**Background**

A university robotics team plays robot soccer in a league for small humanoids and builds its own players. It needs a new walking robot with legs, arms and a head that sees the ball, walks to it, kicks it and gets up after a fall. The team writes its own motion and vision software and builds and repairs the robots itself, also at tournaments.

**Goals**

- 18 driven axes, the number that the motion software handles.
- Get up unaided from the front or the back.
- Play for 0.25 hours on one battery pack.
- Change the pack at the pitch in a minute, without tools.
- Change a whole leg at the pitch in ten minutes, with hand tools.
- One press on the robot stops all motion and leaves the computer running, so that its logs survive.

**Constraints**

- Standing height 600 to 800 mm, by the league's size class.
- With its arms hanging, it stands in a transport case of 360 mm (width) by 240 mm (depth) inside.
- Mass 5.2 kg; one person carries it about by hand.
- Supply 11.1 V nominal, to suit the team's chargers and bench supplies.
- It carries the team's vision computer: 100 x 54 x 26 mm with its fan, 170 g, 5 V, 12 W. Power, serial and USB plugs enter one end. The network and USB service sockets at the other end stay reachable when the robot is closed.
- It plays indoors on artificial turf and is tested on hard workshop floors. A fall from standing on turf must not bend the frame.
- About six robots a year, built in small batches.
- Cost aim: 15,000 euros in parts for each robot, motors and electronics included. There is no budget for tooling that six a year can't repay.

The designer's answer:

### What the legs have to hold

I plan with an estimated 6.15 kg (60 N), 1.4 kg of it in each leg. A third of stall torque counts as lasting.

| Axis | Load case | Stall / lasting, N m |
|---|---|---|
| Hip roll, on one leg | 4.7 kg x 9.81 x 0.073 m = 3.4 N m | 8 / 2.6 |
| Hip pitch, free leg level | 0.96 kg x 9.81 x 0.22 m = 2.1 N m | 8 / 2.6 |
| Knee at 90°, on one leg | 5.4 kg x 9.81 x 0.098 m = 5.2 N m | 8 / 2.6 |
| Ankle pitch, tipping on the toe cleats | 60 N x 0.092 m = 5.5 N m | 8 / 2.6 |
| Ankle roll, tipping on the outer cleats | 60 N x 0.049 m = 2.9 N m | 8 / 2.6 |
| Hip yaw | turf friction, to be tested | 5.5 / 1.8 |
| Elbow, pushing up | 20 N x 0.16 m = 3.2 N m | 5.5 / 1.8 |
| Shoulder, pushing up | 20 N x up to 0.27 m = 5.4 N m | 8 / 2.6 |
| Neck pan and tilt | light head | 2.3 / 0.7 |

The straight arm reaches 0.34 m and would ask 20 N x 0.34 m = 6.8 N m of the shoulder, close to its stall, so the elbow should bring the fist nearer before the robot pushes itself up. Standing on one leg exceeds the hip roll's lasting torque. It is allowed for a step or a kick, not as a pose. The knee, ankle and arm loads above are short-time duty as well.

### Eighteen axes in 685 mm

Each leg gets six axes, each arm two and the neck two. Thigh and shin are 138 mm each. At the 800 mm limit they would be about 161 mm, and the knee would need 6.0 N m before any added weight.

| Choice | Taken | Rejected, and why |
|---|---|---|
| Drive | a bus servo on each axis | belts or pushrods: more pieces to make and adjust |
| Servo sizes | 12 large, 4 medium, 2 small | all large: 4 x 27 + 2 x 81 = 270 g more, and dearer; medium knees: 5.5 N m at stall against 5.2 needed; medium shoulders: 2 x 27 = 54 g less, but 5.5 N m at stall against 5.4 needed |
| Hip and ankle | roll and pitch axes cross | stacked axes: at least 27 mm apart (13 mm of case, 14 mm of horn radius), which lengthens the leg at both ends |
| Hip yaw | separate crossed roller bearing | servo shaft alone: it would carry the leg's weight and tilt |
| Servo wiring | own pair of cores for each limb servo | one chain for each leg: its first plug would carry 5 x 4.8 + 3.9 = 27.9 A |

### Two servos, one crossing point

At hip and ankle the pitch servo stands in front and the roll servo behind, its horn facing forward. A milled pairing frame joins their flanges. A yoke of two 3 mm tongues swings about the roll axis. The rear tongue reaches between the servos to the horn; the front one runs on a 688 ball bearing, on a saddle across the pitch servo. With the supports about 50 mm apart, a side moment of 8 N m loads each with 160 N. Pitch joints, knees, elbows and head tilt are held by the horn and by the free idler opposite.

### A hip that doesn't hang on a servo shaft

Each leg hangs from a 30 x 41 x 5 mm crossed roller bearing in the pelvis. Its tilt limit is 2.1 kN x 35.5 mm / 2 = 37 N m, against 11 N m with hip roll and hip pitch both at stall (8 x 1.41). A fall can ask more: half of 1.3 kN on each hip servo, 60 mm below the bearing, makes 0.65 + 2 x 0.65 x 60 / 35.5 = 2.8 kN against 2.1 kN. The pelvis needs a bumper that takes it, or larger bearings. Hub and hip base clamp the inner ring against the servo's horn. The servo's case is then shimmed where it stands, so that its screws don't pull against the bearing.

### A torso round the computer

Two decks, two side plates and four 10 mm bars make a box 144 mm wide inside. The computer sits to the right, which leaves 42 mm for the plugs at its left end. Its service sockets face a window in the right side plate. A tray above it carries two boards, with the pack in a box underneath, open to the back. The upper deck carries shoulders and neck, and has no large windows to weaken it. Bars tie the shoulder saddles to the side plates.

### Turf and falls

Each 90 x 160 mm sole stands on four 16.5 mm cleats. Shoulder guards stand out furthest at the sides. Behind, the handle and the hip servos take the ground. The battery hood must stay clear of it, because a lithium pack lies behind it and its leads fill the hood. With the handle 30 mm further forward, the hood's lower edge would lie almost on the line between handle and servos; as it is, the edge stands 12 mm inside that line. Whether handle and servos sink less than that into the turf has to be tested; the transport case leaves the handle only 240 - 235 = 5 mm more. With the centre of mass taken at hip height, a fall brings 60 N x 0.26 m = 16 J; stopping it within 12 mm takes at least 1.3 kN, to be tested.

### Making six a year

No mould or die pays at this volume, so the shapes suit a saw, a laser, a mill, a lathe or a printer.

| Pieces | Material | Process, and what it asks |
|---|---|---|
| Limb plates, tongues, decks, side plates, struts, pan frame | aluminium 6061-T6, 2.5 to 5 mm | laser: flat shapes; the side plates also get a milled recess |
| Soles, pelvis, pairing frames, saddles, bases, knee mounts, yaw housings, shoulder blocks | aluminium 6061-T6 | milling: corner radii that a cutter can reach |
| Yaw hubs, idler rings, fist ties, handle bar | aluminium 6061-T6 | turning |
| Cross bars, shoulder bars | aluminium 6061-T6, 10 mm square | sawn stock, drilled and tapped |
| Chest panel; yaw shims | aluminium 5052-H32, 1.5 mm; 0.5 mm | laser; two bends in the panel |
| Cleats; pelvis posts | acetal; brass C360 | turning |
| Head, rear cover, shoulder guards, fists, loom brackets | PA12 | powder printing: hollows need a way out for the powder |
| Toe guards, tray, battery box, stop pod, sensor cradle | PETG | filament printing: one flat face to print on |

Servos, bearings, camera, computer, inertial unit, pack, switches and plugs are bought.

### Power, stop and leads

The 3 Ah pack feeds three switched servo rails, 76 A in all with every servo at stall. Each limb servo has its own 5 A fuse. A latching mushroom button behind the neck halts all 18 drives, lets the robot down into a squat and then cuts the servo rails. The computer's 5 V supply is separate, and motion returns only after the start button is pressed. Each leg's loom is held by clips on both sides of every moving loop. The hip's pitch lead and the ankle's leads pass through the pairing frames, because the far ends of the hip and ankle blocks meet when the leg folds.

### Build and repair

Each leg is built apart: thigh and shin plates join its blocks, and the loom is laid on. The body starts with the pelvis, its bearings, yaw servos and shims; then lower deck, computer, tray, sides and upper deck. Head, covers, legs and arms come last. A leg parts from the torso at four screws, one plug and one clip. Ten screws free the upper deck, which lifts on its service loops and bares the boards and fuses.

### Check against the brief

| Target | Verdict |
|---|---|
| 18 axes | met |
| 600 to 800 mm high | met, 685 mm |
| Case 360 x 240 mm | met, 321 x 235 mm |
| 5.2 kg | missed: about 6.15 kg estimated, of which the servos are 2.48 kg; at least 0.95 kg must come out of the other 3.7 kg, at some cost in strength, or can the team accept 6.15 kg? |
| 11.1 V supply; computer and its sockets | met: 11.1 V pack, 42 mm for 31 mm plugs, a service window; but the 5 V loads take 2.8 A of the converter's 3 A, so its heating has to be tested |
| 0.25 h of play | to be tested: 80% of 3 Ah allows 9.6 A; I expect 8 A for walking and 1.4 A for the electronics, without kicks or getting up, so the pack may need more capacity |
| Getting up | to be tested; pushing up asks 5.4 N m of shoulders that give 8 N m at stall |
| Fall on turf | not shown; to be tested once the yaw bearings are relieved |
| Carried by hand | met: 60 N x 150 mm / 4 bends the 10 mm handle bar with 23 MPa; 6061-T6 yields at about 276 MPa |
| One-press stop | missed in part: all 18 drives halt and the computer stays on, but the robot then moves down into a squat, and if the controller hangs, the drives can go on moving until the timer cuts the rails, and the legs then fold; leg servos with brakes would let the button cut the rails at once, or can the team accept the squat? |
| Pack in a minute | no tools needed (one thumb screw); time to be tested |
| Leg in ten minutes | to be tested |
| 15,000 euros | not costed, to be priced before release; three servo sizes, flat plates and no tooling serve it |

Of these weak spots I accept only the hard guards and the joints' ranges:

- The servos have no brakes, so a robot that loses power while it stands folds at the knees and can crush fingers. The button therefore first halts every servo, then lets the robot down into a squat, slowly enough to pull a hand out, while a timer on the power board that needs no software cuts the rails in any case; its delay has to be tested, because with a hung controller the servos can go on moving until then. The robot can't be released until the needed changes are made, the tests passed, the parts priced and the mass settled; the model below has none of these changes yet.
- The shoulders run on the servos' own bearings, whose load in a sideways fall must be worked out.
- PA12 guards are hard and cushion little.
- A fall on a hard floor may bend the handle struts and bring the hood down on it; they must be thicker.
- The lens stands 2.5 mm in front of the chest, so the arms must catch a forward fall; for a fall without power it must be set back.
- Hip yaw and roll reach their full range only with the arms raised and the other leg aside, and the knee only in a squat.

design.py (build123d, millimetres) builds the pieces and their assembly, and ends with product, the parts list, where each made piece names the folder of its shop programs. Its other words: bodies: what moves as one, the first standing still; joins: how the copies of a body hold; joints: a tree, each at 0 in the pose drawn; cables: drawn only; order: each copy with the way it comes from, and how far; show: about six seconds of the product at work; yearly: how many are made in a year; spec: the ratings, loads, sizes and flows of such a product; drives: what moves each axis; tools: tool points with their payload; balances: it walks, flies, swims or balances. Part 1 of 4:

FILE: design.py
"""Soccer biped with 18 bus servos. x is to the robot's left, y backward, z up; the origin is on the floor between the ankles."""
import math
from collections import defaultdict
from dataclasses import dataclass, replace

from build123d import *


X, Y, Z = Vector(1, 0, 0), Vector(0, 1, 0), Vector(0, 0, 1)
BOTH = (1, -1)
SIDES = {"left": 1, "right": -1}
UP = (Align.CENTER, Align.CENTER, Align.MIN)
DOWN = (Align.CENTER, Align.CENTER, Align.MAX)

# ---------------------------------------------------------------- holes and fits
CLEAR = {2: 2.2, 2.5: 2.7, 3: 3.2, 4: 4.3}  # clearance hole by thread
PITCH = {2: 0.4, 2.5: 0.45, 3: 0.5, 4: 0.7, 5: 0.8}
PILOT_HOLE = {2.2: 1.8, 2.9: 2.4}  # for screws that cut their thread in plastic
GAP = 0.3  # round a servo's cover, and on its pilot
LEAD_IN = 0.3
FORK_PLAY, CUT_PLAY = 0.1, 0.6  # a milled piece in or round another, and a laser-cut one between two others
EDGE_TAP = {2.5: 8, 3: 9}  # depth of the tapped holes in a plate's edge
COVER_R, WINDOW_R = 3.5, 6  # inside corners: round a servo's cover, and in a window
PRINTED_CLEAR = {2: 2.4, 3: 3.4}
TIGHT_BORE, SLIP_SHAFT, CLAMP_GAP = 0.01, 0.015, 0.2  # bearing seats: M7; f6 in a ring that is clamped; and how far a seat stops short, so that the clamp bites on the narrowest ring that ISO 492 allows
LINK_T, TONGUE_T, DECK_T, COVER_T, EAR_T = 2.5, 3, 3, 1.5, 3


# ---------------------------------------------------------------- bus servos: z is the output axis, y points to the far end
@dataclass(frozen=True)
class Servo:
    name: str
    model: str
    width: float  # over the flanges
    near: float  # from the axis to each end
    far: float
    thick: float
    span: float  # over the two flanges, along the axis
    flange: float
    body: float  # width between the flanges
    row: float  # the flanges' M2.5 nuts stand at x = +-row
    nuts: tuple
    end_row: float  # and two more across the far end
    horn: float
    proud: float
    circle: float  # eight tapped holes in horn and idler
    thread: float
    pilot: float
    port_y: tuple  # the connector block
    port_z: tuple
    colour: str
    grams: float
    stall: float  # N m, its current, and the idle speed on the pack's voltage
    amps: float
    rpm: float

    @property
    def face(self):
        return self.thick / 2 + self.proud

    @property
    def fork(self):
        """From the middle to an ear's inner face."""
        return (self.span + FORK_PLAY) / 2

    @property
    def body_far(self):
        return self.far - (self.width - self.body) / 2

    @property
    def end_y(self):
        return self.far - (self.width / 2 - self.row)

    @property
    def flange_holes(self):
        return [(s * self.row, y) for s in BOTH for y in self.nuts] + [(s * self.end_row, self.end_y) for s in BOTH]

    @property
    def horn_holes(self):
        return [(self.circle / 2 * math.cos(a), self.circle / 2 * math.sin(a)) for a in (math.radians(22.5 + 45 * k) for k in range(8))]


LARGE = Servo("Large servo", "MX-106 size, 40.2 x 65.1 x 46, 225:1, 8 N m and 4.8 A at 11.1 V", width=40.2, near=13, far=52.1, thick=46, span=36, flange=3.5, body=29,
              row=17.3, nuts=(-2, 6, 14, 22, 30, 38), end_row=11, horn=28, proud=3, circle=22, thread=2.5, pilot=10,
              port_y=(20, 36), port_z=(-14, 2), colour="#c8403c", grams=153, stall=8, amps=4.8, rpm=41)
MEDIUM = replace(LARGE, name="Medium servo", model="MX-64 size, 40.2 x 61.1 x 41, 200:1, 5.5 N m and 3.9 A at 11.1 V", far=48.1, thick=41, span=34,
                 port_z=(-13, 1), colour="#d8cc48", grams=126, stall=5.5, amps=3.9, rpm=58)
SMALL = Servo("Small servo", "MX-28 size, 35.6 x 50.6 x 35.5, 193:1, 2.3 N m and 1.3 A at 11.1 V", width=35.6, near=12.1, far=38.5, thick=35.5, span=29.5, flange=3, body=24.4,
              row=15, nuts=(-2, 6, 14, 22, 30), end_row=8.5, horn=22, proud=2.5, circle=16, thread=2, pilot=6,
              port_y=(15, 29), port_z=(-2.5, 11.5), colour="#d0c2b8", grams=72, stall=2.3, amps=1.3, rpm=50)
HORN_T, PILOT_H, SHAFT_D, SHAFT_L, SHAFT_BEARING = 4.5, 1.5, 10, 5.5, (15, 3)
PLUG_W, PLUG_T, PLUG_IN, PLUG_OUT, SOCKET_GRIP = 12, 3.8, 5, 3, 0.04  # four pins at 2.5 pitch
LEAD_D, LEG_LOOM_D, HIP_LOOM_D = 3, 4.5, 6  # four, eight and twelve cores of AWG 21
HIP_SOCKET, HIP_PLUG, HIP_PLUG_IN = (21.9, 9.9, 17), (18.7, 8.3, 14), 6  # Micro-Fit 3.0, 2 x 6
SOCKET_PANEL, SOCKET_STOP, SOCKET_BARB = 7, 1.5, (0.6, 3)  # how far its mouth stands out of the panel; the stop behind it, and the barbs in front


# ---------------------------------------------------------------- P-clips: a nylon band that one screw closes round a lead
@dataclass(frozen=True)
class Clip:
    name: str
    d: float
    band: float
    thick: float
    hole: float
    reach: float  # from the screw to the lead

    @property
    def rise(self):
        return self.d / 2 + self.thick


LEAD_CLIP = Clip("Lead clip", LEAD_D, band=5, thick=0.8, hole=2.7, reach=5.5)
LEG_CLIP = replace(LEAD_CLIP, name="Leg loom clip", d=LEG_LOOM_D, reach=6.5)
HIP_CLIP = Clip("Hip loom clip", HIP_LOOM_D, band=8, thick=1, hole=3.2, reach=8)

# ---------------------------------------------------------------- axes
LEG_X, ANKLE_Z, SHIN, THIGH = 56, 59, 138, 138
KNEE_Z = ANKLE_Z + SHIN
HIP_Z = KNEE_Z + THIGH
SHOULDER_X, SHOULDER_Y, SHOULDER_Z = 60, -28, 541  # the servo's middle; the neck stands at the same y
ARM_X, UPPER_ARM, FOREARM = 127.5, 177, 134
ELBOW_Z = SHOULDER_Z - UPPER_ARM

# ---------------------------------------------------------------- hip and ankle blocks
IDLER_BEARING = (8, 16, 5)  # 688: bore, outside, width
IDLER_WEB, IDLER_COLLAR, IDLER_LIP = 2.5, 0.5, 0.9
IDLER_WEB_Y, IDLER_EAR_Y, IDLER_NUTS = (-14, 15), (-14, 23), (-2, 14)
IDLER_RING_T, IDLER_SEAT_D, IDLER_LIP_D, IDLER_STUB_D = IDLER_BEARING[2] + IDLER_LIP, IDLER_BEARING[1] - TIGHT_BORE, 14, IDLER_BEARING[0] - SLIP_SHAFT
IDLER_RING_Y = -LARGE.width / 2 - IDLER_WEB - IDLER_COLLAR
YOKE_FRONT, YOKE_REAR = IDLER_RING_Y - IDLER_RING_T, 21.5  # the tongues' inner faces
ROLL_Y = YOKE_REAR + TONGUE_T + LARGE.face
PAIR_Y = ROLL_Y - LARGE.span / 2
PAIR_FOOT, PAIR_CHEEK, PAIR_TOP, PAIR_NOSE = 18, 26.5, 53, 7
PAIR_ROLL_HOLES = [(s * x, z) for s in BOTH for x, z in ((LARGE.row, 22), (LARGE.end_row, LARGE.end_y))]
PAIR_PITCH_HOLES = [(LARGE.row, 30), (LARGE.end_row, LARGE.end_y)]
PAIR_PAD = (16, 2.5)  # width and height of a pad on the frame's top bar, with a hole for the left ankle's clip and one for the right's
PAIR_CLIP, ANKLE_CLIP_DIP = (5, 50), 60  # the clip hangs down between the servos, where the hip block of a folded leg can't strike it
BRIDGE_T, BRIDGE_FOOT, BRIDGE_SHELF, BRIDGE_TOP = 3, (42, -1), (14, 17), 19.5  # the hip's clip sits on a bridge over the roll servo, lower than the tongue's screws
BRIDGE_HOLES, BRIDGE_CLIP_Y, BRIDGE_CLIP_SKEW = [(s * LARGE.row, -LARGE.nuts[0]) for s in BOTH], 40, 30
BRIDGE_NUT_Z = BRIDGE_TOP - 2.5  # the roof of the slot for the clip's nut
TONGUE_W, TONGUE_FOOT_W, TONGUE_WAIST, TONGUE_SCREW_X = 28, 31, (25, 13), 8  # the ankle tongue's waist: its width, and how far under the axis
RIB_L, RIB_W, RIB_H, ANKLE_BASE_H, HIP_BASE_T = 24, 8, 7, 7, 4  # the ribs stop short of the thigh plates at full roll
ANKLE_BASE_HOLES = [(s * TONGUE_SCREW_X, y) for s in BOTH for y in (-13, 5.5)]

# ---------------------------------------------------------------- thigh and shin
THIGH_OUTLINE = [(16.5, -85), (22, -18), (16, 15)]  # from the hip axis
SHIN_OUTLINE = [(-15.5, 14.5), (15.5, 14.5), (24.5, -30), (13, -SHIN - 14), (-14, -SHIN - 14)]  # from the knee axis
THIGH_RADII, SHIN_RADII = (1, 120, 12), (14.5, 16, 120, 13.5, 13.5)
CABLE_SLOT = 7
KNEE_MOUNT_T, KNEE_MOUNT_W, KNEE_EAR_W = 7, 33, 30
KNEE_HOLE, KNEE_RECESS, KNEE_RECESS_DEPTH = 10, (32, 22, 5), 1.5
KNEE_NOTCH = (0, -LARGE.body / 2 - 4.5, 34, 9)  # the knee's lead passes here at the back
KNEE_MOUNT_Z = KNEE_Z + LARGE.far
KNEE_SCREW_Y, KNEE_SCREW_Z = (-10.5, -3.5, 3.5, 10.5), KNEE_MOUNT_Z + 4
THIGH_CLIP, SHIN_CLIP, SHIN_CLIP_SKEW = (6.5, -36), (-2, -45), 5  # the clips' screws in the inner plates, from the hip's and the knee's axis
KNEE_CLIP_NUT = 14

# ---------------------------------------------------------------- foot
SOLE_W, SOLE_Y, SOLE_T, SOLE_FLOOR, SOLE_RIM = 90, (-94, 66), 10, 2.5, 3
FOOT_X, CLEAT_H, CLEAT_D, CLEAT_TIP = 62.5, 16.5, 15, 12
CLEAT_CHAMFER, CLEAT_THREAD = 0.6, (4, 13)
SOLE_TOP = CLEAT_H + SOLE_T
CLEATS = [(s * (SOLE_W - CLEAT_D) / 2, y) for s in BOTH for y in (-86.5, 54)]
SOLE_POCKET_Y, TOE_POCKET = (-75, 37), (0, -84, 54, 14)
HEEL_NOTCH, SOLE_CORNER_R = (50, 26), 7
SOLE_TOP_HOLES = [(s * x, y) for s in BOTH for x, y in ((29.5, 54), (29.5, 28), (37.5, 28), (29.5, -60), (37.5, -60))]
SOLE_SIDE_Z, SOLE_SIDE_HOLES, SOLE_PORT = -5.5, (-41, 19), (7, 28, 5)  # the port's y, length and height
TOE_H, TOE_PLATE_W, TOE_PLATE_T, TOE_PLATE_END = 14, 56, 3, -42
TOE_LIP = [(0, -7.5), (-2, -7.5), (-9.5, 6.5), (-5.5, TOE_H), (0, TOE_H)]  # from the sole's upper front edge
TOE_RELIEF = 2.5  # the lip ends this much higher over each cleat
TOE_SCREWS, TOE_BEVEL = [(x, -81) for x in (-19, 0, 19)], (3, 6)  # the lip's ends are bevelled
TOE_FOOT, TOE_RIB = (50, 18), 6  # the block and the rib under the plate

# ---------------------------------------------------------------- pelvis
PELVIS_TOP, PELVIS_T = 383, 5
PELVIS_OUTLINE = [(73.5, -46), (78.5, -41), (78.5, 23), (52, 48)]
PELVIS_POCKETS, PELVIS_POCKET_DEPTH = [(0, -34.25, 152.5, 15.5), (0, 30, 62, 28)], 3  # in the underside
RAIL_Y, RAIL_W, RAIL_H = (-41, -12), 7, 4.5  # each yaw servo's flanges stand on two rails
RAIL_X = (MEDIUM.body + RAIL_W) / 2 + GAP
SHIM_T, SHIM_BRIDGE = 0.5, (-46, -43)  # chosen from 0.3 to 0.7 to fill the gap under the servo, so that its screws don't pull on the bearing
YAW_Z = PELVIS_TOP + RAIL_H + SHIM_T + MEDIUM.span / 2
YAW_BEARING, YAW_SHOULDERS = (30, 41, 5), (33, 37)  # RAU 3005 crossed roller bearing, and the shoulders on its inner and outer ring
HUB_FLANGE, HUB_COLLAR, HUB_SPIGOT = 2, 1.5, (15, 2)
HUB_H, HUB_SEAT_D, HUB_BORE_D, HUB_SPIGOT_D = YAW_BEARING[2] + HUB_FLANGE, YAW_BEARING[0] - SLIP_SHAFT, MEDIUM.pilot + 0.04, HUB_SPIGOT[0] - 0.05
YAW_BEARING_Z = YAW_Z - MEDIUM.face - HUB_H
YAW_RECESS = YAW_BEARING_Z + YAW_BEARING[2] - (PELVIS_TOP - PELVIS_T)
HOUSING_W, HOUSING_R, HOUSING_LIP, HOUSING_SCREWS = 45, 4, 1, [(s * 18.5, k * 18.5) for s in BOTH for k in BOTH]
HOUSING_SEAT = YAW_BEARING[2] - YAW_RECESS - CLAMP_GAP
HIP_BASE_TOP = YAW_BEARING_Z - HUB_COLLAR
HIP_TONGUE_L, ANKLE_TONGUE_L = HIP_BASE_TOP - HIP_BASE_T - HIP_Z, ANKLE_Z - SOLE_TOP
YAW_SCREWS = [(s * LEG_X + k * MEDIUM.row, -y) for s in BOTH for k in BOTH for y in (30, 38)]
YAW_SPACERS, YAW_SPACER_L = [(s * (LEG_X - MEDIUM.row), -y) for s in BOTH for y in (22, 30)], 6  # over the rails, so that the deck doesn't load the servo's bearings, whichever shim is in
POSTS, POST_D, POST_L = [(s * x, y) for s in BOTH for x, y in ((25, 9), (45, 42))], 6, RAIL_H + SHIM_T + MEDIUM.span + YAW_SPACER_L
POST_THREAD = (3, 10)  # size and depth
CRADLE_W, CRADLE_Y, CRADLE_FLOOR, CRADLE_WALL, CRADLE_H, CRADLE_HORN = 58, (-32, 2), 2, 6.5, 13, (9, 17)
CRADLE_SLOTS = [(18, CRADLE_H, 4, 14), (7.5, 7.5, 10, 4)]
IMU, IMU_Y, IMU_SCREW_X = (36, 24, 8), -13, 22

# ---------------------------------------------------------------- torso
TORSO_W, TORSO_Y, BAR = 144, (-54, 56), 10  # between the side plates
LOWER_DECK_Z = PELVIS_TOP + POST_L
FLOOR_Z = LOWER_DECK_Z + DECK_T
SADDLE_REACH = 25  # from an arm servo's middle to the back of its saddle
SADDLE_WEB = SADDLE_REACH - MEDIUM.width / 2
DECK_TOP = SHOULDER_Z - SADDLE_REACH
CEILING_Z = DECK_TOP - DECK_T
BAR_Y, BAR_Z = (TORSO_Y[0] + BAR / 2, TORSO_Y[1] - BAR / 2), (FLOOR_Z + BAR / 2, CEILING_Z - BAR / 2)
BAR_FACE_X, BAR_DECK_X, BAR_END_TAP = (7.5, 39.5, 57), (24, 48), 11
FLOOR_SCREWS = [(s * BAR_DECK_X[0], y) for s in BOTH for y in BAR_Y]
DECK_SCREWS = [(s * BAR_DECK_X[1], y) for s in BOTH for y in BAR_Y] + [(s * BAR_DECK_X[0], BAR_Y[0]) for s in BOTH]
SHOULDER_BAR_X, SHOULDER_BAR_Y, SHOULDER_BAR_SCREWS = (TORSO_W - BAR) / 2, (-39, -7), (-28, -18)  # ties each shoulder to its side plate, behind the chest's flange
SIDE_BOTTOM, SIDE_STEP_Y = 423, (-26, -18)  # in front of the step the plate ends level with the chest panel
SIDE_RECESS_Y, SIDE_RECESS_Z, SIDE_RECESS_R, SIDE_RECESS_DEPTH = (-14, 32), (434, 499), 20, 1
SIDE_WINDOW = (-30, 465, 24, 56)  # air for the computer, and the way to its network and USB sockets
SIDE_SLOT_L, SIDE_SLOT_Y, SIDE_HOLES = 34, (3, 9, 15), [(-3, 503.5), (-3, 428), (3, 489), (3, 443), (15, 489), (15, 443)]
CHEST_W, CHEST_FLANGE, BEND_R = 176, 19.5, 1.5
CHEST_PORT_D, CHEST_PORT_PITCH, CHEST_PORT_Z = 12, 24.5, 493
VENT_X, VENT_L, VENT_H, VENT_PITCH, VENT_Z = 34.5, 54, 3, 9, 460
CHEST_SCREWS = [(s * BAR_FACE_X[0], BAR_Z[1]) for s in BOTH] + [(s * x, BAR_Z[0]) for s in BOTH for x in BAR_FACE_X[1:]]
CHEST_FLANGE_HOLES = [(-41, 474, CLEAR[3]), *[(-46.5, z, CLEAR[2.5]) for z in (436, 454.5, 489.5, 508)]]  # y, z and diameter
CHEST_NOTCH = (-43, 464)  # up to this height the right flange ends at this y, clear of plugs in the computer's service sockets
REAR_T, REAR_TABS, REAR_TAB_L = 2.5, [(-35, 18), (35, 10)], 5  # the tabs' x and width differ, so that the cover fits one way only
REAR_SLOT, REAR_EAR = 4, 3.5
REAR_SCREW, REAR_BOSS, REAR_VENTS = (-BAR_FACE_X[0], BAR_Z[1]), (11, 9, 8), (-36, 482, 34)  # the captive thumb screw and its boss; the vents' middle and length
KEEPER_NUT = (5.5, 2.4)  # ISO 4032 M3, in a slot: one keeps the thumb screw captive, and one holds each hip's clip
HOOD_W, HOOD_Z, HOOD_BACK, HOOD_WALL, HOOD_TAPER, HOOD_R, HOOD_EDGE_R = 132, (433, 500), 85, 1.8, 8, 8, 3.5  # over the pack's leads and plug
HOOD_GRIP = (44, 18, 4)  # a recess for the fingers, whose floor carries the pack's pad
THUMB_HEAD, THUMB_COLLAR, THUMB_NECK, THUMB_L = (12, 2.5), (6, 5), (2.2, 8), 12  # diameters and heights
KEEPER_Y = TORSO_Y[1] + THUMB_L - THUMB_NECK[1]
HANDLE_Y, HANDLE_Z, HANDLE_D, STRUT_LEAN, STRUT_L, STRUT_W, STRUT_T, STRUT_EYE = 121, 569, 10, 42, 128, 12, 5, 20  # far enough back to put the hood 12 inside the line from handle to hip servos; whether that keeps it off turf has to be tested
HANDLE_L, HANDLE_THREAD = TORSO_W + 2 * DECK_T, (4, 13)
STRUT_HOLES, STRUT_FLARE, STRUT_LUG_R = (106, 121), 40, 6  # from the eye: two screws, and where it widens to a lug on the rear bar's screw
ARM_LEAD, NECK_LEAD = (56, 30), (19, 21)  # where the leads pass the upper deck
LOOM_WINDOW = (0, 28, 76, 26)  # and the lower deck
BRACKET_T, BRACKET_COLLAR, BRACKET_DROP, BRACKET_WALL_X = 2, (1.5, 4), 18, 23  # the hip sockets' bracket: its collar's wall and height, and its walls
BRACKET_SCREWS, BRACKET_POST, BRACKET_CLIP_Z, BRACKET_CLIP_DIP = [(s * 52, 19.5) for s in BOTH], (8, 9, 26), LOWER_DECK_Z - 21, 25
HIP_SOCKET_Z = LOWER_DECK_Z - 10
LEAD_HOLE, GROMMET_BORE, GROMMET_D, GROMMET_BARB, GROMMET_LIP = 14, 9, 17, 15.5, 1.5  # a bus plug passes the hole
MAIN_SWITCH, SWITCH_HOLE, START_BUTTON, START_HOLE = (6, 36), 6.2, (32, 36), 12.2
STOP_SWITCH, STOP_HOLE, STOP_POD, STOP_POD_ROOM, STOP_POD_SCREW_X = (-25, 35), 16.2, (33, 28, 26), 23, 14  # the pod lifts the stop above the shoulders
STOP_D, STOP_COLLAR, STOP_HEAD, STOP_RISE, STOP_TRAVEL, STOP_THREAD_L, STOP_NUT_H = 16, (20, 5), (30, 14), 27, 4, 9.5, 4  # 16 mm emergency stop button
STOP_BLOCK, STOP_DEEP, STOP_TAB, STOP_TAB_PITCH = (17.3, 17.8), 28, (2.8, 0.5, 6), (8.8, 13.3)
START_D, START_HEAD, START_KNOB, START_TRAVEL, START_THREAD_L, START_DEEP, START_TAB, START_TAB_PITCH = 12, (14, 1.5), (9, 2), 1.5, 12, 18, (0.5, 2.2, 5), 5  # 12 mm push button
START_SUNK, START_NUT_H, NUT_PANEL = 2.5, 3, 2  # both buttons are sold with their nuts set for a 2 mm panel
ANTENNA, ANTENNA_Z = (22, 9, 1), DECK_TOP + 19  # on the pod's side
TOGGLE_PIVOT, TOGGLE_LEAN, TOGGLE_D, TOGGLE_L, TOGGLE_BALL, TOGGLE_PINS, TOGGLE_PIN_Z = 3.5, 12, 2.4, 8.5, 3.6, (0, 4.6), -15.5
LOWER_WINDOWS = [(0, -15, 62, 34), (57, -15, 18, 34), (-57, -15, 18, 34)]  # air for the computer

# ---------------------------------------------------------------- electronics
TRAY_POSTS, TRAY_POST_L, TRAY_T, TRAY_W, TRAY_Y = [(s * 65, 40) for s in BOTH], 40, 3, 140, (-53.5, 54)
BAR_POSTS, BAR_POST_L, BAR_POST_STUD = [(s * BAR_DECK_X[1], BAR_Y[0]) for s in BOTH], TRAY_POST_L - BAR, 6  # the tray's front stands on the cross bar
TRAY_Z = FLOOR_Z + TRAY_POST_L
COMPUTER, COMPUTER_AT, COMPUTER_HOLES = (100, 54, 26), (-20, -15), [(s * 25, k * 23) for s in BOTH for k in BOTH]
COMPUTER_SINK, COMPUTER_PORT_Z = (58, 38), 5
USB_SHELL, USB_GRIP, USB_IN = (12, 4.5, 12), (16, 8, 28), 9  # USB-A
COMPUTER_PORTS = {"USB plug": -15, "Serial plug": 0, "Supply plug": 13}  # their y on the computer's left end
SMALL_PLUGS = {"Serial plug": 9.5, "Supply plug": 7}  # their widths
TRAY_NOTCHES = [(s * TRAY_W / 2, 6, 18, 30) for s in BOTH] + [(TRAY_W / 2, -29, 58, 26)]  # for the leads
TRAY_WINDOWS = [(0, -19, 56, 54), (-52, -29, 22, 26)]  # over the computer's fan
BOARD_T, BOARD_BOSS, BOARD_BOSS_D, COMPUTER_SPACER = 1.6, 4, 6, 5
POWER_BOARD, POWER_Y, CONTROL_BOARD, CONTROL_Y, BOARD_INSET = (120, 58), 15, (76, 36), -35, 3.5
BOARD_HOLE = CLEAR[2.5]
BOARD_Z = TRAY_Z + TRAY_T + BOARD_BOSS
BATTERY, BATTERY_PLAY, VOLTS = (96, 47, 25), 1, 11.1  # the hard case of a shorty pack
BATTERY_X, BATTERY_Y, BATTERY_Z = -5, 40, TRAY_Z - BATTERY_PLAY - BATTERY[2]
BATTERY_END, BATTERY_BACK = BATTERY_X + BATTERY[0] / 2, BATTERY_Y + BATTERY[1] / 2
PAD, PAD_T, PAD_AT = (40, 16, 8), 5.5, (-10, BATTERY_Z + BATTERY[2] / 2)  # the foam pad free, and as the cover squeezes it on the pack
XT90, XT90_PITCH, XT90_Z = (21, 10.5, 22), 10.9, BOARD_Z + BOARD_T + 5.5  # the pack's XT90 plug, as far as it stands out of its socket
BATTERY_LEAD_D, BATTERY_LEAD_Z = 4.5, (BATTERY_Z + 15, BATTERY_Z + 10)  # AWG 12; the leads leave the pack's left end
BALANCE_LEAD_D, BALANCE_PLUG = 2.5, (BATTERY_END + 8, 53, BATTERY_Z + 21)  # the balance lead lies above them
BOX_W, BOX_WALL, BOX_END, BOX_SILL, BOX_NOTCH_Y, BOX_LEAD_IN, BOX_CORNER = 122, 2, 7, 6, 36, 3, 6
BOX_POCKET = (50.5, 25.5, 7, 15)  # lightens the thick left wall
BOX_SCREWS = [(s * (BOX_W - BOX_END) / 2, y) for s in BOTH for y in (22, 30)]
POWER_SOCKETS = {"left leg": (47, -12), "right leg": (-47, -12), "left arm": (47, 15), "right arm": (-47, 15), "neck": (-20, 11), "computer": (27, -25),
                 "controller": (-24, -25), "main switch": (-16, 25), "stop switch": (-26, 20), "start button": (16, 25)}
CONTROL_SOCKETS = {"power": (-14, 12.5), "computer": (32, 0), "inertial unit": (-32, 0)}
MICRO_FIT_H, JST_H = 17.6, 9  # mated heights of the limbs' plugs and of the small ones

# ---------------------------------------------------------------- arms, from the arm's middle at shoulder height
BLOCK_T, BLOCK_H, BLOCK_X = 7, 30, -36
BLOCK_BOSS = ARM_X + BLOCK_X - SHOULDER_X - LARGE.face
BLOCK_SCREWS = [(BLOCK_X + BLOCK_T / 2, z) for z in (-9, 0, 9)]
SHOULDER_SADDLE_Y, SHOULDER_NUTS, SHOULDER_FEET = (-10, 30), (-2, 22), [(s * (SHOULDER_BAR_X - SHOULDER_X), y) for s in BOTH for y in (-6, 16)]
ELBOW_WEB_Y, ELBOW_EAR_Y, ELBOW_NUTS, ELBOW_PATTERN = (15, 46), (9, 46), (14, 38), 31
SHOULDER_CLIP_NUT, SHOULDER_CLIP_SKEW = 38, 40
BLOCK_CLIP, BLOCK_CLIP_TAP, BLOCK_CLIP_SKEW = 14, 6, 30  # the clip's screw, behind the shoulder's axis
ARM_W, ARM_SLOPE = 28, ((-2, BLOCK_H / 2), (14, -4))
GUARD_SCREWS = [(-8.5, 2), (-8.5, -39), (2, -25)]
GUARD_HOLES = [(-8.5, -12), (-8.5, -25), (2, -12), (2, -39)]
ARM_HOLES = [(s * 6, z) for s in BOTH for z in (-55, -64, -83.5, -92.5)]
ARM_CLIP = ARM_HOLES[-2]  # in the rear plate
GUARD_BACK, GUARD_APEX, GUARD_BOTTOM, GUARD_WALL = -13, 33, -52, 7
GUARD_OPENING = (1, 8, 8)  # where its bevels begin and end, and half the flat between them
GUARD_NOSE, GUARD_ROOF = 5, 3
NUT_POCKET = (5.3, 3)  # across flats and deep: each guard screw passes through the wall into a lock nut
FOREARM_W, WINDOW, WINDOW_PITCH, WINDOW_FIRST = 31, (9, 14), 24, 36
FIST_SCREWS, FIST_HOLES = [(-8.5, 8), (8.5, 8), (0, -8)], [(0, 8), (0, 0), (-8.5, 0), (8.5, 0)]
FIST_R, FIST_FLAT, FIST_WALL, FIST_TOOTH = 27.5, 22, 3, (17, 4, 27)  # a tooth's place, width and reach
FIST_END, FIST_INSIDE_R, FIST_PLAY = 3, 2, 0.2
TIE_D, TIE_L, TIE_THREAD = 5, 2 * MEDIUM.face, (2.5, 8)  # three ties through the fist join the forearm's plates
FIST_VENTS, FIST_VENT_D = (-11, 0, 11), 6

# ---------------------------------------------------------------- neck and head, from the tilt axis
PAN_FRAME_T, PAN_NUTS, TILT_WEB, TILT_EAR_Y = 5, (-2, 30), 3, (-12, 12)
PAN_Z = DECK_TOP + PAN_FRAME_T + SMALL.span / 2
TILT_Z = PAN_Z + SMALL.face + TILT_WEB + SMALL.far
TILT_NOTCH, TILT_CLIP_NUT = (0, 19, 24, 12), 22  # for the tilt servo's lead
HEAD_W, HEAD_R, HEAD_WALL, CHEEK_T = 51, 11.5, 2.5, 3
CHEEK_LEAD = (0.8, 3)
HEAD_BEVEL, CROWN_R, CROWN_CORNER_R = (2, 14), 5, 8
HEAD_CROWN = [(-HEAD_R, 81), (-3, 87.5), (4, 87), (19.5, 76)]
HEAD_BACK = [(26.5, 53), (HEAD_R, 12)]
FACE_W, FACE_Z, FACE_T, FUNNEL = 42, (20, 77), 6, 3
FACE_SLOT, FACE_SLOT_Z = 1.2, (29, 72)  # a gap along each side of the face
LENS_Z, LENS_D, LENS_TIP = 50.5, 12, -30
CAMERA, CAMERA_HOLES, CAMERA_Y = 32, 28, 3  # M12 board camera
FACE_TOP_SCREW, FACE_SIDE_SCREW = 71.5, (0, 23)
TOP_BOSS, CHIN, CAMERA_BOSS_D = (8, 9, 10), (9, 10), 5.5  # the chin is a bar, high and deep, for the side screws and the lead's clip
CHIN_CLIP = (LEAD_CLIP.reach, FACE_T - HEAD_R + CHIN[1], FACE_Z[0] + 5)
HORN_SPOTFACE, SCREW_SPOTFACE = 20.4, 4.8


def mirrored(half):
    """A closed outline from its right half."""
    return half + [(-x, y) for x, y in reversed(half)]


def outline(points):
    """A polygon with its face up, whichever way the points run."""
    area = sum(a[0] * b[1] - b[0] * a[1] for a, b in zip(points, points[1:] + points[:1]))
    return points if area > 0 else points[::-1]


def middle(span):
    return (span[0] + span[1]) / 2


def length(span):
    return span[1] - span[0]


def near(vertices, points):
    return [v for v in vertices if any(math.dist((v.X, v.Y), p) < 0.01 for p in points)]


def round_edges(edges, d):
    return [edge for edge in edges.filter_by(GeomType.CIRCLE) if abs(edge.radius - d / 2) < 0.01]


def board_holes(size):
    return [(s * (size[0] / 2 - BOARD_INSET), k * (size[1] / 2 - BOARD_INSET)) for s in BOTH for k in BOTH]


def slotted_holes(servo):
    """The horn's holes that a cable slot toward +y leaves."""
    return [(x, y) for x, y in servo.horn_holes if not (y > 0 and abs(x) < abs(y))]


def strut_holes():
    lean = math.radians(STRUT_LEAN)
    return [(HANDLE_Y - d * math.sin(lean), HANDLE_Z - d * math.cos(lean)) for d in STRUT_HOLES]


# ================================================================ bought parts
def sockets(servo):
    """The two bus sockets, one on each side of the case: z points out of each, to the far end."""
    x = (servo.body / 2 + servo.width / 2 - 0.5) / 2
    return {s: Plane((s * x, servo.port_y[1], middle(servo.port_z)), x_dir=(0, 0, s), z_dir=Y).location for s in BOTH}


def servo_case(servo):
    ledge, half = (servo.width - servo.body) / 2, servo.width / 2
    with BuildPart() as case:
        with BuildSketch() as body:
            with Locations((0, (servo.body_far - servo.near) / 2)):
                Rectangle(servo.body, servo.body_far + servo.near)
            chamfer(body.vertices(), 2.5)
        extrude(amount=servo.thick / 2, both=True)
        chamfer(case.edges().group_by(Axis.Z)[0] + case.edges().group_by(Axis.Z)[-1], 1)
        with BuildSketch(Plane.XY.offset(servo.span / 2 - servo.flange), Plane.XY.offset(-servo.span / 2)):
            Polygon(*mirrored([(half - ledge, -servo.near), (half, ledge - servo.near), (half, servo.far - 5), (half - 5, servo.far)]), align=None)
            with Locations(*servo.flange_holes):
                Circle(2.5 / 2, mode=Mode.SUBTRACT)
        extrude(amount=servo.flange)
        for way in (Plane.XY, Plane.YX):
            with Locations(way.offset(servo.face - HORN_T - 0.5)):
                Cylinder(servo.horn / 2 + 0.3, HORN_T, align=UP, mode=Mode.SUBTRACT)
                Cylinder(SHAFT_D / 2, SHAFT_L, align=DOWN, mode=Mode.SUBTRACT)
                with Locations((0, 0, -SHAFT_L)):
                    Cylinder(SHAFT_BEARING[0] / 2, SHAFT_BEARING[1], align=UP, mode=Mode.SUBTRACT)
        with Locations(*[(s * (servo.body / 2 - 4.5), servo.body_far - 4.5, k * servo.thick / 2) for s in BOTH for k in BOTH]):
            Cylinder(2.2, 2, mode=Mode.SUBTRACT)  # the cover bolts lie sunk
        with Locations((0, middle(servo.port_y), middle(servo.port_z))):
            Box(servo.width, length(servo.port_y), length(servo.port_z), mode=Mode.SUBTRACT)
    return case.part


def servo_horn(servo, idler=False):
    """The horn on the output shaft, or the free idler on its bearing."""
    with BuildPart() as horn:
        with Locations((0, 0, servo.face)):
            Cylinder(servo.horn / 2, HORN_T, align=DOWN)
            Cylinder(SHAFT_D / 2 - 0.03, HORN_T + 0.5 + SHAFT_L - 0.05, align=DOWN)
            Cylinder(servo.pilot / 2, PILOT_H, align=UP)
            with Locations((0, 0, 0.03 - HORN_T - 0.5 - SHAFT_L)):
                Cylinder(SHAFT_BEARING[0] / 2 - 0.03, SHAFT_BEARING[1] - 0.06, align=UP)
        chamfer(horn.edges().group_by(Axis.Z)[-1], LEAD_IN)
        with BuildSketch(Plane.XY.offset(servo.face)):
            with Locations(*servo.horn_holes):
                Circle(servo.thread / 2)
        extrude(amount=-HORN_T, mode=Mode.SUBTRACT)
        with BuildSketch(Plane.XY.offset(servo.face + PILOT_H)):
            Circle(servo.pilot * 0.3) if idler else RegularPolygon(1.4, 6)
        extrude(amount=-2, mode=Mode.SUBTRACT)
    return horn.part


def make_keyed_plug(wide=PLUG_W, less=0):
    with BuildPart() as plug:
        with BuildSketch(Plane.XY.offset(-PLUG_IN)) as keyed:
            Rectangle(wide - less, PLUG_T - less)
            chamfer(keyed.vertices().group_by(Axis.Y)[-1], 1)
        extrude(amount=PLUG_IN + PLUG_OUT)
    return plug.part


def make_usb_plug(less=0):
    """Its socket's mouth lies on z = 0."""
    wide, high, long = USB_SHELL
    with BuildPart() as plug:
        with Locations((0, 0, -USB_IN)):
            Box(wide - less, high - less, long, align=UP)
        with BuildSketch(Plane.XY.offset(long - USB_IN)):
            RectangleRounded(*USB_GRIP[:2], 2)
        extrude(amount=USB_GRIP[2])
    return plug.part


def servo_port(servo):
    plug = make_keyed_plug(less=SOCKET_GRIP)
    with BuildPart() as port:
        with Locations((0, middle(servo.port_y), middle(servo.port_z))):
            Box(servo.width - 1, length(servo.port_y), length(servo.port_z))
        with Locations(*sockets(servo).values()):
            add(plug, mode=Mode.SUBTRACT)
    return port.part


def make_large_servo_case():
    return servo_case(LARGE)


def make_large_servo_horn():
    return servo_horn(LARGE)


def make_large_servo_idler():
    return servo_horn(LARGE, idler=True)


def make_large_servo_port():
    return servo_port(LARGE)


def make_medium_servo_case():
    return servo_case(MEDIUM)


def make_medium_servo_horn():
    return servo_horn(MEDIUM)


def make_medium_servo_idler():
    return servo_horn(MEDIUM, idler=True)


def make_medium_servo_port():
    return servo_port(MEDIUM)


def make_small_servo_case():
    return servo_case(SMALL)


def make_small_servo_horn():
    return servo_horn(SMALL)


def make_small_servo_idler():
    return servo_horn(SMALL, idler=True)


def make_small_servo_port():
    return servo_port(SMALL)


def make_sleeve(bore, outside, height):
    with BuildPart() as sleeve:
        with BuildSketch():
            Circle(outside / 2)
            Circle(bore / 2, mode=Mode.SUBTRACT)
        extrude(amount=height)
    return sleeve.part


def make_bearing_ring(size, inner):
    bore, outside, width = size
    race = bore + (outside - bore) * 0.325
    return make_sleeve(bore, race, width) if inner else make_sleeve(race + 0.06, outside, width)


BUTTON_HEADS = {2.5: (4.7, 1.4, 1.5), 3: (5.7, 1.65, 2), 4: (7.6, 2.2, 2.5), 5: (9.5, 2.75, 3)}  # ISO 7380: across, high, key
PAN_HEADS = {2: (4, 1.6), 2.2: (4.2, 1.8), 2.9: (5.5, 2.4)}  # ISO 7045 and tapping screws
SUNK_HEAD = 2.24  # ISO 10642: across the head, in diameters


def make_button_screw(d, long):
    across, high, key = BUTTON_HEADS[d]
    with BuildPart() as screw:
        with BuildSketch(Plane.XZ):
            with BuildLine():
                Polyline((0.4 * d, high), (0, high), (0, -long), (d / 2 - 0.3, -long), (d / 2, 0.3 - long), (d / 2, 0), (across / 2, 0), (across / 2, 0.15 * high))
                RadiusArc((across / 2, 0.15 * high), (0.4 * d, high), -d)
            make_face()
        revolve()
        with BuildSketch(Plane.XY.offset(high)):
            RegularPolygon(key / 2, 6, major_radius=False)
        extrude(amount=-0.7 * high, mode=Mode.SUBTRACT)
    return screw.part


def make_pan_screw(d, long, pointed=False):
    across, high = PAN_HEADS[d]
    tip, taper = (0.1 * d, 0.8 * d) if pointed else (d / 2 - 0.25, 0.25)
    with BuildPart() as screw:
        with BuildSketch(Plane.XZ):
            Polygon((0, high), (0, -long), (tip, -long), (d / 2, taper - long), (d / 2, 0), (across / 2, 0), (across / 2, high / 2), (0.32 * across, high), align=None)
        revolve()
        with BuildSketch(Plane.XY.offset(high)):
            Rectangle(d, 0.25 * d)
            Rectangle(0.25 * d, d)
        extrude(amount=-0.6 * high, mode=Mode.SUBTRACT)
    return screw.part


def make_sunk_screw(d, long):
    with BuildPart() as screw:
        with BuildSketch(Plane.XZ):
            Polygon((0, 0), (0, -long), (d / 2 - 0.4, -long), (d / 2, 0.4 - long), (d / 2, (1 - SUNK_HEAD) * d / 2), (SUNK_HEAD * d / 2, 0), align=None)
        revolve()
        with BuildSketch():
            RegularPolygon(BUTTON_HEADS[d][2] / 2, 6, major_radius=False)
        extrude(amount=-1.8, mode=Mode.SUBTRACT)
    return screw.part


def make_standoff(long, stud=0):
    """M3, tapped at both ends, or with a stud at its foot."""
    with BuildPart() as post:
        with BuildSketch():
            RegularPolygon(5.5 / 2, 6, major_radius=False, rotation=30)
        extrude(amount=long)
        with Locations(Plane.XY.offset(long), *([] if stud else [Plane.YX])):
            Hole(3 / 2, 8)
        if stud:
            Cylinder(3 / 2, stud, align=DOWN)
    return post.part


def make_keeper_nut():
    with BuildPart() as nut:
        with BuildSketch():
            RegularPolygon(KEEPER_NUT[0] / 2, 6, major_radius=False)
            Circle(3 / 2, mode=Mode.SUBTRACT)
        extrude(amount=KEEPER_NUT[1])
    return nut.part


def make_lock_nut():
    """ISO 10511 M2.5."""
    with BuildPart() as nut:
        with BuildSketch():
            RegularPolygon(5 / 2, 6, major_radius=False)
        extrude(amount=2)
        Cylinder(4.7 / 2, 2.75, align=UP)
        chamfer(nut.edges().group_by(Axis.Z)[-1], 0.35)
        Hole(2.5 / 2)
    return nut.part


def make_thumb_screw():
    """Once wound through the cover's keeper nut, it hangs there by its neck."""
    with BuildPart() as screw:
        with Locations((0, 0, THUMB_COLLAR[1])):
            Cylinder(THUMB_HEAD[0] / 2, THUMB_HEAD[1], align=UP)
            with PolarLocations(THUMB_HEAD[0] / 2, 34):
                Box(0.6, 0.6, THUMB_HEAD[1], rotation=(0, 0, 45), align=UP, mode=Mode.SUBTRACT)
        Cylinder(THUMB_COLLAR[0] / 2, THUMB_COLLAR[1], align=UP)
        Cylinder(THUMB_NECK[0] / 2, THUMB_NECK[1], align=DOWN)
        with Locations((0, 0, -THUMB_NECK[1])):
            Cylinder(3 / 2, THUMB_L - THUMB_NECK[1], align=DOWN)
        chamfer(screw.edges().group_by(Axis.Z)[0], LEAD_IN)
    return screw.part


def make_stop_switch():
    """Its collar seats on the panel at z = 0."""
    with BuildPart() as body:
        Cylinder(STOP_COLLAR[0] / 2, STOP_COLLAR[1], align=UP)
        fillet(body.edges().group_by(Axis.Z)[-1], 1.2)
        Cylinder(STOP_D / 2, STOP_THREAD_L, align=DOWN)
        with Locations((0, 0, STOP_COLLAR[1])):
            Hole(STOP_D / 2 - 1.3, STOP_TRAVEL + 1)  # the head's stem slides here
    return body.part


def make_stop_switch_head():
    with BuildPart() as head:
        with Locations((0, 0, STOP_RISE)):
            Cylinder(STOP_HEAD[0] / 2, STOP_HEAD[1], align=DOWN)
        fillet(head.edges().group_by(Axis.Z)[-1], STOP_HEAD[1] / 2)
        fillet(head.edges().group_by(Axis.Z)[0], 1.5)
        with Locations((0, 0, STOP_COLLAR[1] - 0.8)):
            Cylinder(STOP_D / 2 - 1.45, STOP_RISE - STOP_HEAD[1], align=UP)
    return head.part


def make_stop_switch_nut():
    with BuildPart() as nut:
        with BuildSketch(Plane.XY.offset(-NUT_PANEL)):
            Circle(STOP_COLLAR[0] / 2)
            with PolarLocations(STOP_COLLAR[0] / 2, 12):
                Circle(1, mode=Mode.SUBTRACT)
            Circle(STOP_D / 2, mode=Mode.SUBTRACT)
        extrude(amount=-STOP_NUT_H)
    return nut.part


def make_stop_switch_contacts():
    """Two contact blocks with solder tabs, on a coupling that clips to the button's end."""
    with BuildPart() as contacts:
        with BuildSketch(Plane.XY.offset(-STOP_THREAD_L)):
            RectangleRounded(STOP_COLLAR[0], STOP_COLLAR[0], 2)
        extrude(amount=-6)
        with Locations((0, 0, -STOP_DEEP)):
            Box(*STOP_BLOCK, STOP_DEEP - STOP_THREAD_L, align=UP)
            with GridLocations(*STOP_TAB_PITCH, 2, 2):
                Box(*STOP_TAB, align=DOWN)
    return contacts.part


def make_start_button():
    """Its head seats on the deck at z = 0."""
    with BuildPart() as body:
        Cylinder(START_HEAD[0] / 2, START_HEAD[1], align=UP)
        chamfer(body.edges().group_by(Axis.Z)[-1], 0.8)
        Cylinder(START_D / 2, START_THREAD_L, align=DOWN)
        Cylinder(START_D / 2 - 1, START_DEEP, align=DOWN)
        with Locations(*[(s * START_TAB_PITCH / 2, 0, -START_DEEP) for s in BOTH]):
            Box(*START_TAB, align=DOWN)
        with Locations((0, 0, START_HEAD[1])):
            Hole(START_KNOB[0] / 2 + 0.1, START_SUNK + START_TRAVEL + 0.1)
    return body.part


def make_start_button_knob():
    with BuildPart() as knob:
        with Locations((0, 0, START_HEAD[1] - START_SUNK)):
            Cylinder(START_KNOB[0] / 2, START_SUNK + START_KNOB[1], align=UP)
        fillet(knob.edges().group_by(Axis.Z)[-1], 0.25)
    return knob.part


def make_start_button_nut():
    with BuildPart() as nut:
        with BuildSketch(Plane.XY.offset(-NUT_PANEL)):
            RegularPolygon(START_HEAD[0] / 2, 6, major_radius=False)
            Circle(START_D / 2 + 0.04, mode=Mode.SUBTRACT)
        extrude(amount=-START_NUT_H)
    return nut.part


def make_switch():
    with BuildPart() as switch:
        with Locations((0, 0, -DECK_T)):
            Box(13, 8, 10, align=DOWN)
            Cylinder(3, 8, align=UP)
        with Locations(*[(x, 0, TOGGLE_PIN_Z) for x in TOGGLE_PINS]):
            Box(0.8, 2, 5.1)
        with Locations((0, 0, TOGGLE_PIVOT)):
            Sphere(TOGGLE_BALL / 2 + 0.03, mode=Mode.SUBTRACT)
        with Locations(*[Location((0, 0, TOGGLE_PIVOT), (0, s * TOGGLE_LEAN, 0)) for s in BOTH]):
            Box(TOGGLE_D, TOGGLE_D + 0.06, TOGGLE_L, align=UP, mode=Mode.SUBTRACT)
    return switch.part


def make_switch_lever():
    with BuildPart() as lever:
        Sphere(TOGGLE_BALL / 2)
        Cylinder(TOGGLE_D / 2, TOGGLE_L, align=UP)
        fillet(lever.edges().group_by(Axis.Z)[-1], 0.8)
    return lever.part


def make_grommet():
    """Its groove takes a deck that lies on z = 0; the tapered lip is pushed through from above."""
    bore, hole, lip = GROMMET_BORE / 2, LEAD_HOLE / 2, GROMMET_D / 2
    with BuildPart() as grommet:
        with BuildSketch(Plane.XZ) as section:
            Polygon((bore, -GROMMET_LIP), (hole - 0.5, -GROMMET_LIP), (GROMMET_BARB / 2, 0), (hole, 0), (hole, DECK_T), (lip, DECK_T), (lip, DECK_T + GROMMET_LIP), (bore, DECK_T + GROMMET_LIP), align=None)
            fillet(section.vertices().group_by(Axis.Y)[-1] + section.vertices().group_by(Axis.Y)[0].sort_by(Axis.X)[:1], 1)
        revolve()
    return grommet.part


def make_clip(kind):
    """Its screw stands on the origin, and the lead runs along y."""
    with BuildPart() as loop:
        with BuildSketch():
            Circle(kind.band / 2)
            Rectangle(kind.reach, kind.band, align=(Align.MIN, Align.CENTER))
            Circle(kind.hole / 2, mode=Mode.SUBTRACT)
        extrude(amount=2 * kind.thick)
        with Locations(Plane((kind.reach, 0, kind.rise), z_dir=Y)):
            Cylinder(kind.rise, kind.band)
            Hole(kind.d / 2)
    return loop.part


def make_hip_plug(less=0):
    """Its socket's mouth lies on z = 0; the latch is on its underside."""
    wide, high, long = HIP_PLUG
    with BuildPart() as plug:
        with BuildSketch(Plane.XY.offset(-HIP_PLUG_IN)) as keyed:
            Rectangle(wide - less, high - less)
            chamfer(keyed.vertices().group_by(Axis.Y)[-1], 1)
        extrude(amount=long)
        with Locations((0, -high / 2, long - HIP_PLUG_IN)):
            Box(3.4, 5, long - HIP_PLUG_IN - 1, align=DOWN)
    return plug.part

def make_hip_socket():
    """Its mouth is z = 0. It snaps into a panel from behind."""
    (wide, high, long), (barb, ramp), plug = HIP_SOCKET, SOCKET_BARB, make_hip_plug(SOCKET_GRIP)
    with BuildPart() as socket:
        Box(wide, high, long, align=DOWN)
        with Locations((0, 0, -SOCKET_PANEL - BRACKET_T)):
            Box(wide + 2 * SOCKET_STOP, high, SOCKET_STOP, align=DOWN)
        with BuildSketch(Plane.XZ):
            Polygon(*mirrored([(wide / 2 + barb, -SOCKET_PANEL), (wide / 2, ramp - SOCKET_PANEL)]), align=None)
        extrude(amount=high / 4, both=True)
        add(plug, mode=Mode.SUBTRACT)
    return socket.part


def make_switch_nut():
    with BuildPart() as nut:
        with BuildSketch():
            RegularPolygon(8 / 2, 6, major_radius=False)
            Circle(6 / 2, mode=Mode.SUBTRACT)
        extrude(amount=2)
    return nut.part


def computer_port(name):
    """A socket on the computer's left end: z points out of it."""
    return Plane((COMPUTER[0] / 2, COMPUTER_PORTS[name], COMPUTER_PORT_Z), x_dir=Y, z_dir=X).location


def make_computer():
    """The carrier board with its module, ports, heat sink and fan."""
    long, wide, high = COMPUTER
    plugs = {"USB plug": make_usb_plug(SOCKET_GRIP), **{name: make_keyed_plug(w, SOCKET_GRIP) for name, w in SMALL_PLUGS.items()}}
    with BuildPart() as computer:
        with BuildSketch():
            RectangleRounded(long, wide, 3)
            with Locations(*COMPUTER_HOLES):
                Circle(CLEAR[3] / 2, mode=Mode.SUBTRACT)
        extrude(amount=BOARD_T)
        Box(*COMPUTER_SINK, high, align=UP)
        with Locations((0, 0, high)):
            with GridLocations(5, 0, 11, 1):
                Box(3, wide, high / 2, align=DOWN, mode=Mode.SUBTRACT)
            Box(36, 36, 10, align=DOWN)
            Hole(17, 8)
            Cylinder(8, 8.5, align=DOWN)
        with Locations((long / 2, -2, 0)):
            Box(12, 42, 9, align=(Align.MAX, Align.CENTER, Align.MIN))
        for name, plug in plugs.items():
            with Locations(computer_port(name)):
                add(plug, mode=Mode.SUBTRACT)
        with Locations((-long / 2, SIDE_WINDOW[0] - COMPUTER_AT[1], 0)):  # RJ45 and USB-A for service, behind the right side plate's window
            Box(19, 18, high - 2, align=(Align.MIN, Align.CENTER, Align.MIN))
            for z, size in ((8.5, (11.9, 8.5)), (19, USB_SHELL[:2])):
                with Locations((0, 0, z)):
                    Box(2 * USB_IN, *size, mode=Mode.SUBTRACT)
    return computer.part


def make_antenna():
    with BuildPart() as antenna:
        Box(*ANTENNA, align=UP)
    return antenna.part


def make_inertial_unit():
    with BuildPart() as unit:
        with BuildSketch():
            RectangleRounded(2 * IMU_SCREW_X + 8, IMU[1], 3)
            with Locations((IMU_SCREW_X, 0), (-IMU_SCREW_X, 0)):
                Circle(CLEAR[3] / 2, mode=Mode.SUBTRACT)
        extrude(amount=2)
        Box(*IMU, align=UP)
        chamfer(unit.edges().group_by(Axis.Z)[-1], 1)
    return unit.part


def make_battery():
    with BuildPart() as battery:
        Box(*BATTERY, align=UP)
        fillet(battery.edges(), 2)
    return battery.part


def make_battery_plug():
    """Its socket's mouth lies on z = 0; two corners are cut off as a key."""
    wide, high, long = XT90
    with BuildPart() as plug:
        with BuildSketch() as keyed:
            Rectangle(wide, high)
            chamfer(keyed.vertices().group_by(Axis.X)[-1], 3)
        extrude(amount=long)
    return plug.part


def make_battery_pad():
    with BuildPart() as pad:
        Box(*PAD, align=UP)
    return pad.part


def make_camera_board():
    """z is the way it looks; the board's front lies on z = 0."""
    with BuildPart() as camera:
        with BuildSketch():
            RectangleRounded(CAMERA, CAMERA, 1.5)
            with GridLocations(CAMERA_HOLES, CAMERA_HOLES, 2, 2):
                Circle(2.3 / 2, mode=Mode.SUBTRACT)
        extrude(amount=-BOARD_T)
        Box(16, 16, 7, align=UP)  # lens holder
        with Locations((0, 0, 7)):
            Cylinder(12 / 2, 5, align=DOWN, mode=Mode.SUBTRACT)
        with Locations((0, -8, -BOARD_T)):
            Box(10, 6, 4.5, align=DOWN)  # USB socket
    return camera.part


def make_camera_lens():
    with BuildPart() as lens:
        with Locations((0, 0, 2)):
            Cylinder(12 / 2, 6, align=UP)
        with Locations((0, 0, 7)):
            Cylinder(LENS_D / 2, CAMERA_Y - LENS_TIP - 7, align=UP)
        chamfer(lens.edges().group_by(Axis.Z)[-1], 0.5)
        with Locations((0, 0, CAMERA_Y - LENS_TIP)):
            Cylinder(5, 0.3, align=DOWN, mode=Mode.SUBTRACT)
    return lens.part


# ================================================================ features that several pieces share
def horn_seat(servo, slotted=False):
    """The pilot's hole and the screw holes for a horn."""
    with BuildSketch() as seat:
        Circle((servo.pilot + GAP) / 2)
        if slotted:
            Rectangle(CABLE_SLOT, servo.horn, align=(Align.CENTER, Align.MIN))
        with Locations(*(slotted_holes(servo) if slotted else servo.horn_holes)):
            Circle(CLEAR[servo.thread] / 2)
    return seat.sketch


def windows(spots, radius):
    """Round-cornered openings, each (x, y, width, height)."""
    with BuildSketch() as openings:
        for x, y, wide, high in spots:
            with Locations((x, y)):
                RectangleRounded(wide, high, radius)
    return openings.sketch


def fork_mouth(fork, servo):
    """The two edges that a servo meets first."""
    return [e for e in fork.edges().filter_by(Axis.Y).group_by(Axis.Z)[-1] if abs(abs(e.center().X) - servo.fork) < 0.01]


def saddle_ears(servo, web, ear_y, holes_y):
    """Two ears that lie outside a servo's flanges; the web under them runs from z = 0 to web."""
    with BuildPart() as ears:
        with BuildSketch(Plane.YZ.offset(servo.fork), Plane.YZ.offset(-servo.fork - EAR_T)):
            with Locations((middle(ear_y), 0)):
                Rectangle(length(ear_y), web + (servo.width - servo.body) / 2 - GAP, align=(Align.CENTER, Align.MIN))
            with Locations(*[(y, web + servo.width / 2 - servo.row) for y in holes_y]):
                Circle(CLEAR[2.5] / 2, mode=Mode.SUBTRACT)
        extrude(amount=EAR_T)
        chamfer(fork_mouth(ears, servo), LEAD_IN)
    return ears.part


def saddle_web(servo, web_y, ear_y):
    """The web's outline, with horns where the ears are longer."""
    with BuildSketch() as web:
        with Locations((0, middle(ear_y))):
            Rectangle(2 * (servo.fork + EAR_T), length(ear_y))
        for edge, end, way in zip(web_y, ear_y, (-1, 1)):
            if edge != end:
                with Locations((0, edge + way * 10)):
                    RectangleRounded(2 * servo.fork, 20, 4, mode=Mode.SUBTRACT)
    return web.sketch


# ================================================================ hip and ankle blocks
def make_idler_saddle(stub=IDLER_STUB_D):
    """Lies across the pitch servo; the roll bearing slides on its turned stub, and a screw clamps it to the collar."""
    bore, _, width = IDLER_BEARING
    web, ears = saddle_web(LARGE, IDLER_WEB_Y, IDLER_EAR_Y), saddle_ears(LARGE, IDLER_WEB, IDLER_EAR_Y, IDLER_NUTS)
    with BuildPart() as saddle:
        extrude(web, amount=IDLER_WEB)
        add(ears)
        Cylinder(bore / 2 + 1, IDLER_COLLAR, align=DOWN)
        Cylinder(stub / 2, IDLER_COLLAR + width - CLAMP_GAP, align=DOWN)
        chamfer(saddle.edges().group_by(Axis.Z)[0], LEAD_IN)
        Hole(5 / 2)
    return saddle.part


def make_idler_ring():
    seat, lip, width = IDLER_SEAT_D / 2, IDLER_LIP_D / 2, IDLER_BEARING[2]
    with BuildPart() as ring:
        with BuildSketch(Plane.XZ) as section:
            Polygon((seat, 0), (LARGE.horn / 2, 0), (LARGE.horn / 2, IDLER_RING_T), (lip, IDLER_RING_T), (lip, width), (seat, width), align=None)
            chamfer(section.vertices().group_by(Axis.Y)[0] + section.vertices().group_by(Axis.Y)[-1].sort_by(Axis.X)[-1:], LEAD_IN)
        revolve()
        with Locations(*LARGE.horn_holes):
            Hole(LARGE.thread / 2)
    return ring.part


def make_pairing_frame():
    """Joins pitch and roll servo. Its back, z = 0, lies on the roll servo's flange; y points to both far ends."""
    half, inner, top = LARGE.fork + EAR_T, LARGE.body / 2 + GAP, LARGE.body_far + GAP
    with BuildPart() as frame:
        with BuildSketch():
            with Locations((0, PAIR_FOOT)):
                Rectangle(2 * half, PAIR_TOP - PAIR_FOOT, align=(Align.CENTER, Align.MIN))
            RectangleRounded(2 * inner, 2 * top, COVER_R, mode=Mode.SUBTRACT)
            with Locations(*PAIR_ROLL_HOLES):
                Circle(CLEAR[2.5] / 2, mode=Mode.SUBTRACT)
        extrude(amount=EAR_T)
        with Locations((0, top, EAR_T)):
            Box(PAIR_PAD[0], PAIR_TOP - top, PAIR_PAD[1], align=(Align.CENTER, Align.MIN, Align.MIN))
        with Locations(*[(s * PAIR_CLIP[0], PAIR_CLIP[1]) for s in BOTH]):
            Hole(2.5 / 2)
        with BuildSketch(Plane.YZ.offset(LARGE.fork), Plane.YZ.offset(-half)):
            Polygon((PAIR_CHEEK, 0), (PAIR_TOP, 0), (PAIR_TOP, PAIR_Y - PAIR_NOSE), (top, PAIR_Y - PAIR_NOSE), (top, PAIR_Y - inner), (PAIR_CHEEK, PAIR_Y - inner), align=None)
            with Locations(*[(z, PAIR_Y - y) for y, z in PAIR_PITCH_HOLES]):
                Circle(CLEAR[2.5] / 2, mode=Mode.SUBTRACT)
        extrude(amount=EAR_T)
        chamfer(fork_mouth(frame, LARGE), LEAD_IN)
    return frame.part


def make_loom_bridge():
    """Straddles the hip's roll servo on its front flange, and carries the loom's clip; the hip's centre is the origin."""
    (wide, low), top = BRIDGE_FOOT, LARGE.near + GAP
    with BuildPart() as bridge:
        with BuildSketch(Plane.XZ.offset(-PAIR_Y)):
            Polygon(*mirrored([(wide / 2, low), (wide / 2, LARGE.near), (BRIDGE_SHELF[0] / 2, BRIDGE_TOP)]), align=None)
            RectangleRounded(LARGE.body + 2 * GAP, 2 * top, COVER_R, mode=Mode.SUBTRACT)
            with Locations(*BRIDGE_HOLES):
                Circle(CLEAR[2.5] / 2, mode=Mode.SUBTRACT)
        extrude(amount=BRIDGE_T)
        with Locations((0, PAIR_Y, top)):
            Box(*BRIDGE_SHELF, BRIDGE_TOP - top, align=(Align.CENTER, Align.MIN, Align.MIN))
        fillet(bridge.edges().filter_by(Axis.Z).group_by(Axis.Y)[-1], 2)
        with Locations((0, BRIDGE_CLIP_Y)):
            Hole(CLEAR[3] / 2)
        with BuildSketch(Plane.XY.offset(BRIDGE_NUT_Z)):
            with Locations((0, BRIDGE_CLIP_Y)):
                RegularPolygon((KEEPER_NUT[0] + GAP) / 2, 6, major_radius=False, rotation=90)
                Rectangle(KEEPER_NUT[0] + GAP, BRIDGE_SHELF[1], align=(Align.CENTER, Align.MIN))
        extrude(amount=-KEEPER_NUT[1] - GAP, mode=Mode.SUBTRACT)
    return bridge.part


def tongue(long, foot, screw, waist=()):
    seat = horn_seat(LARGE)
    with BuildPart() as plate:
        with BuildSketch():
            Circle(TONGUE_W / 2)
            Polygon(*mirrored([(foot / 2, -long), *waist, (TONGUE_W / 2, 0)]), align=None)
            add(seat, mode=Mode.SUBTRACT)
            with Locations(*[(s * TONGUE_SCREW_X, screw - long) for s in BOTH]):
                Circle(CLEAR[3] / 2, mode=Mode.SUBTRACT)
        extrude(amount=TONGUE_T)
    return plate.part


def make_hip_tongue():
    return tongue(HIP_TONGUE_L, TONGUE_W, RIB_H / 2)


def make_ankle_tongue():
    return tongue(ANKLE_TONGUE_L, TONGUE_FOOT_W, ANKLE_BASE_H / 2, [(TONGUE_WAIST[0] / 2, -TONGUE_WAIST[1])])
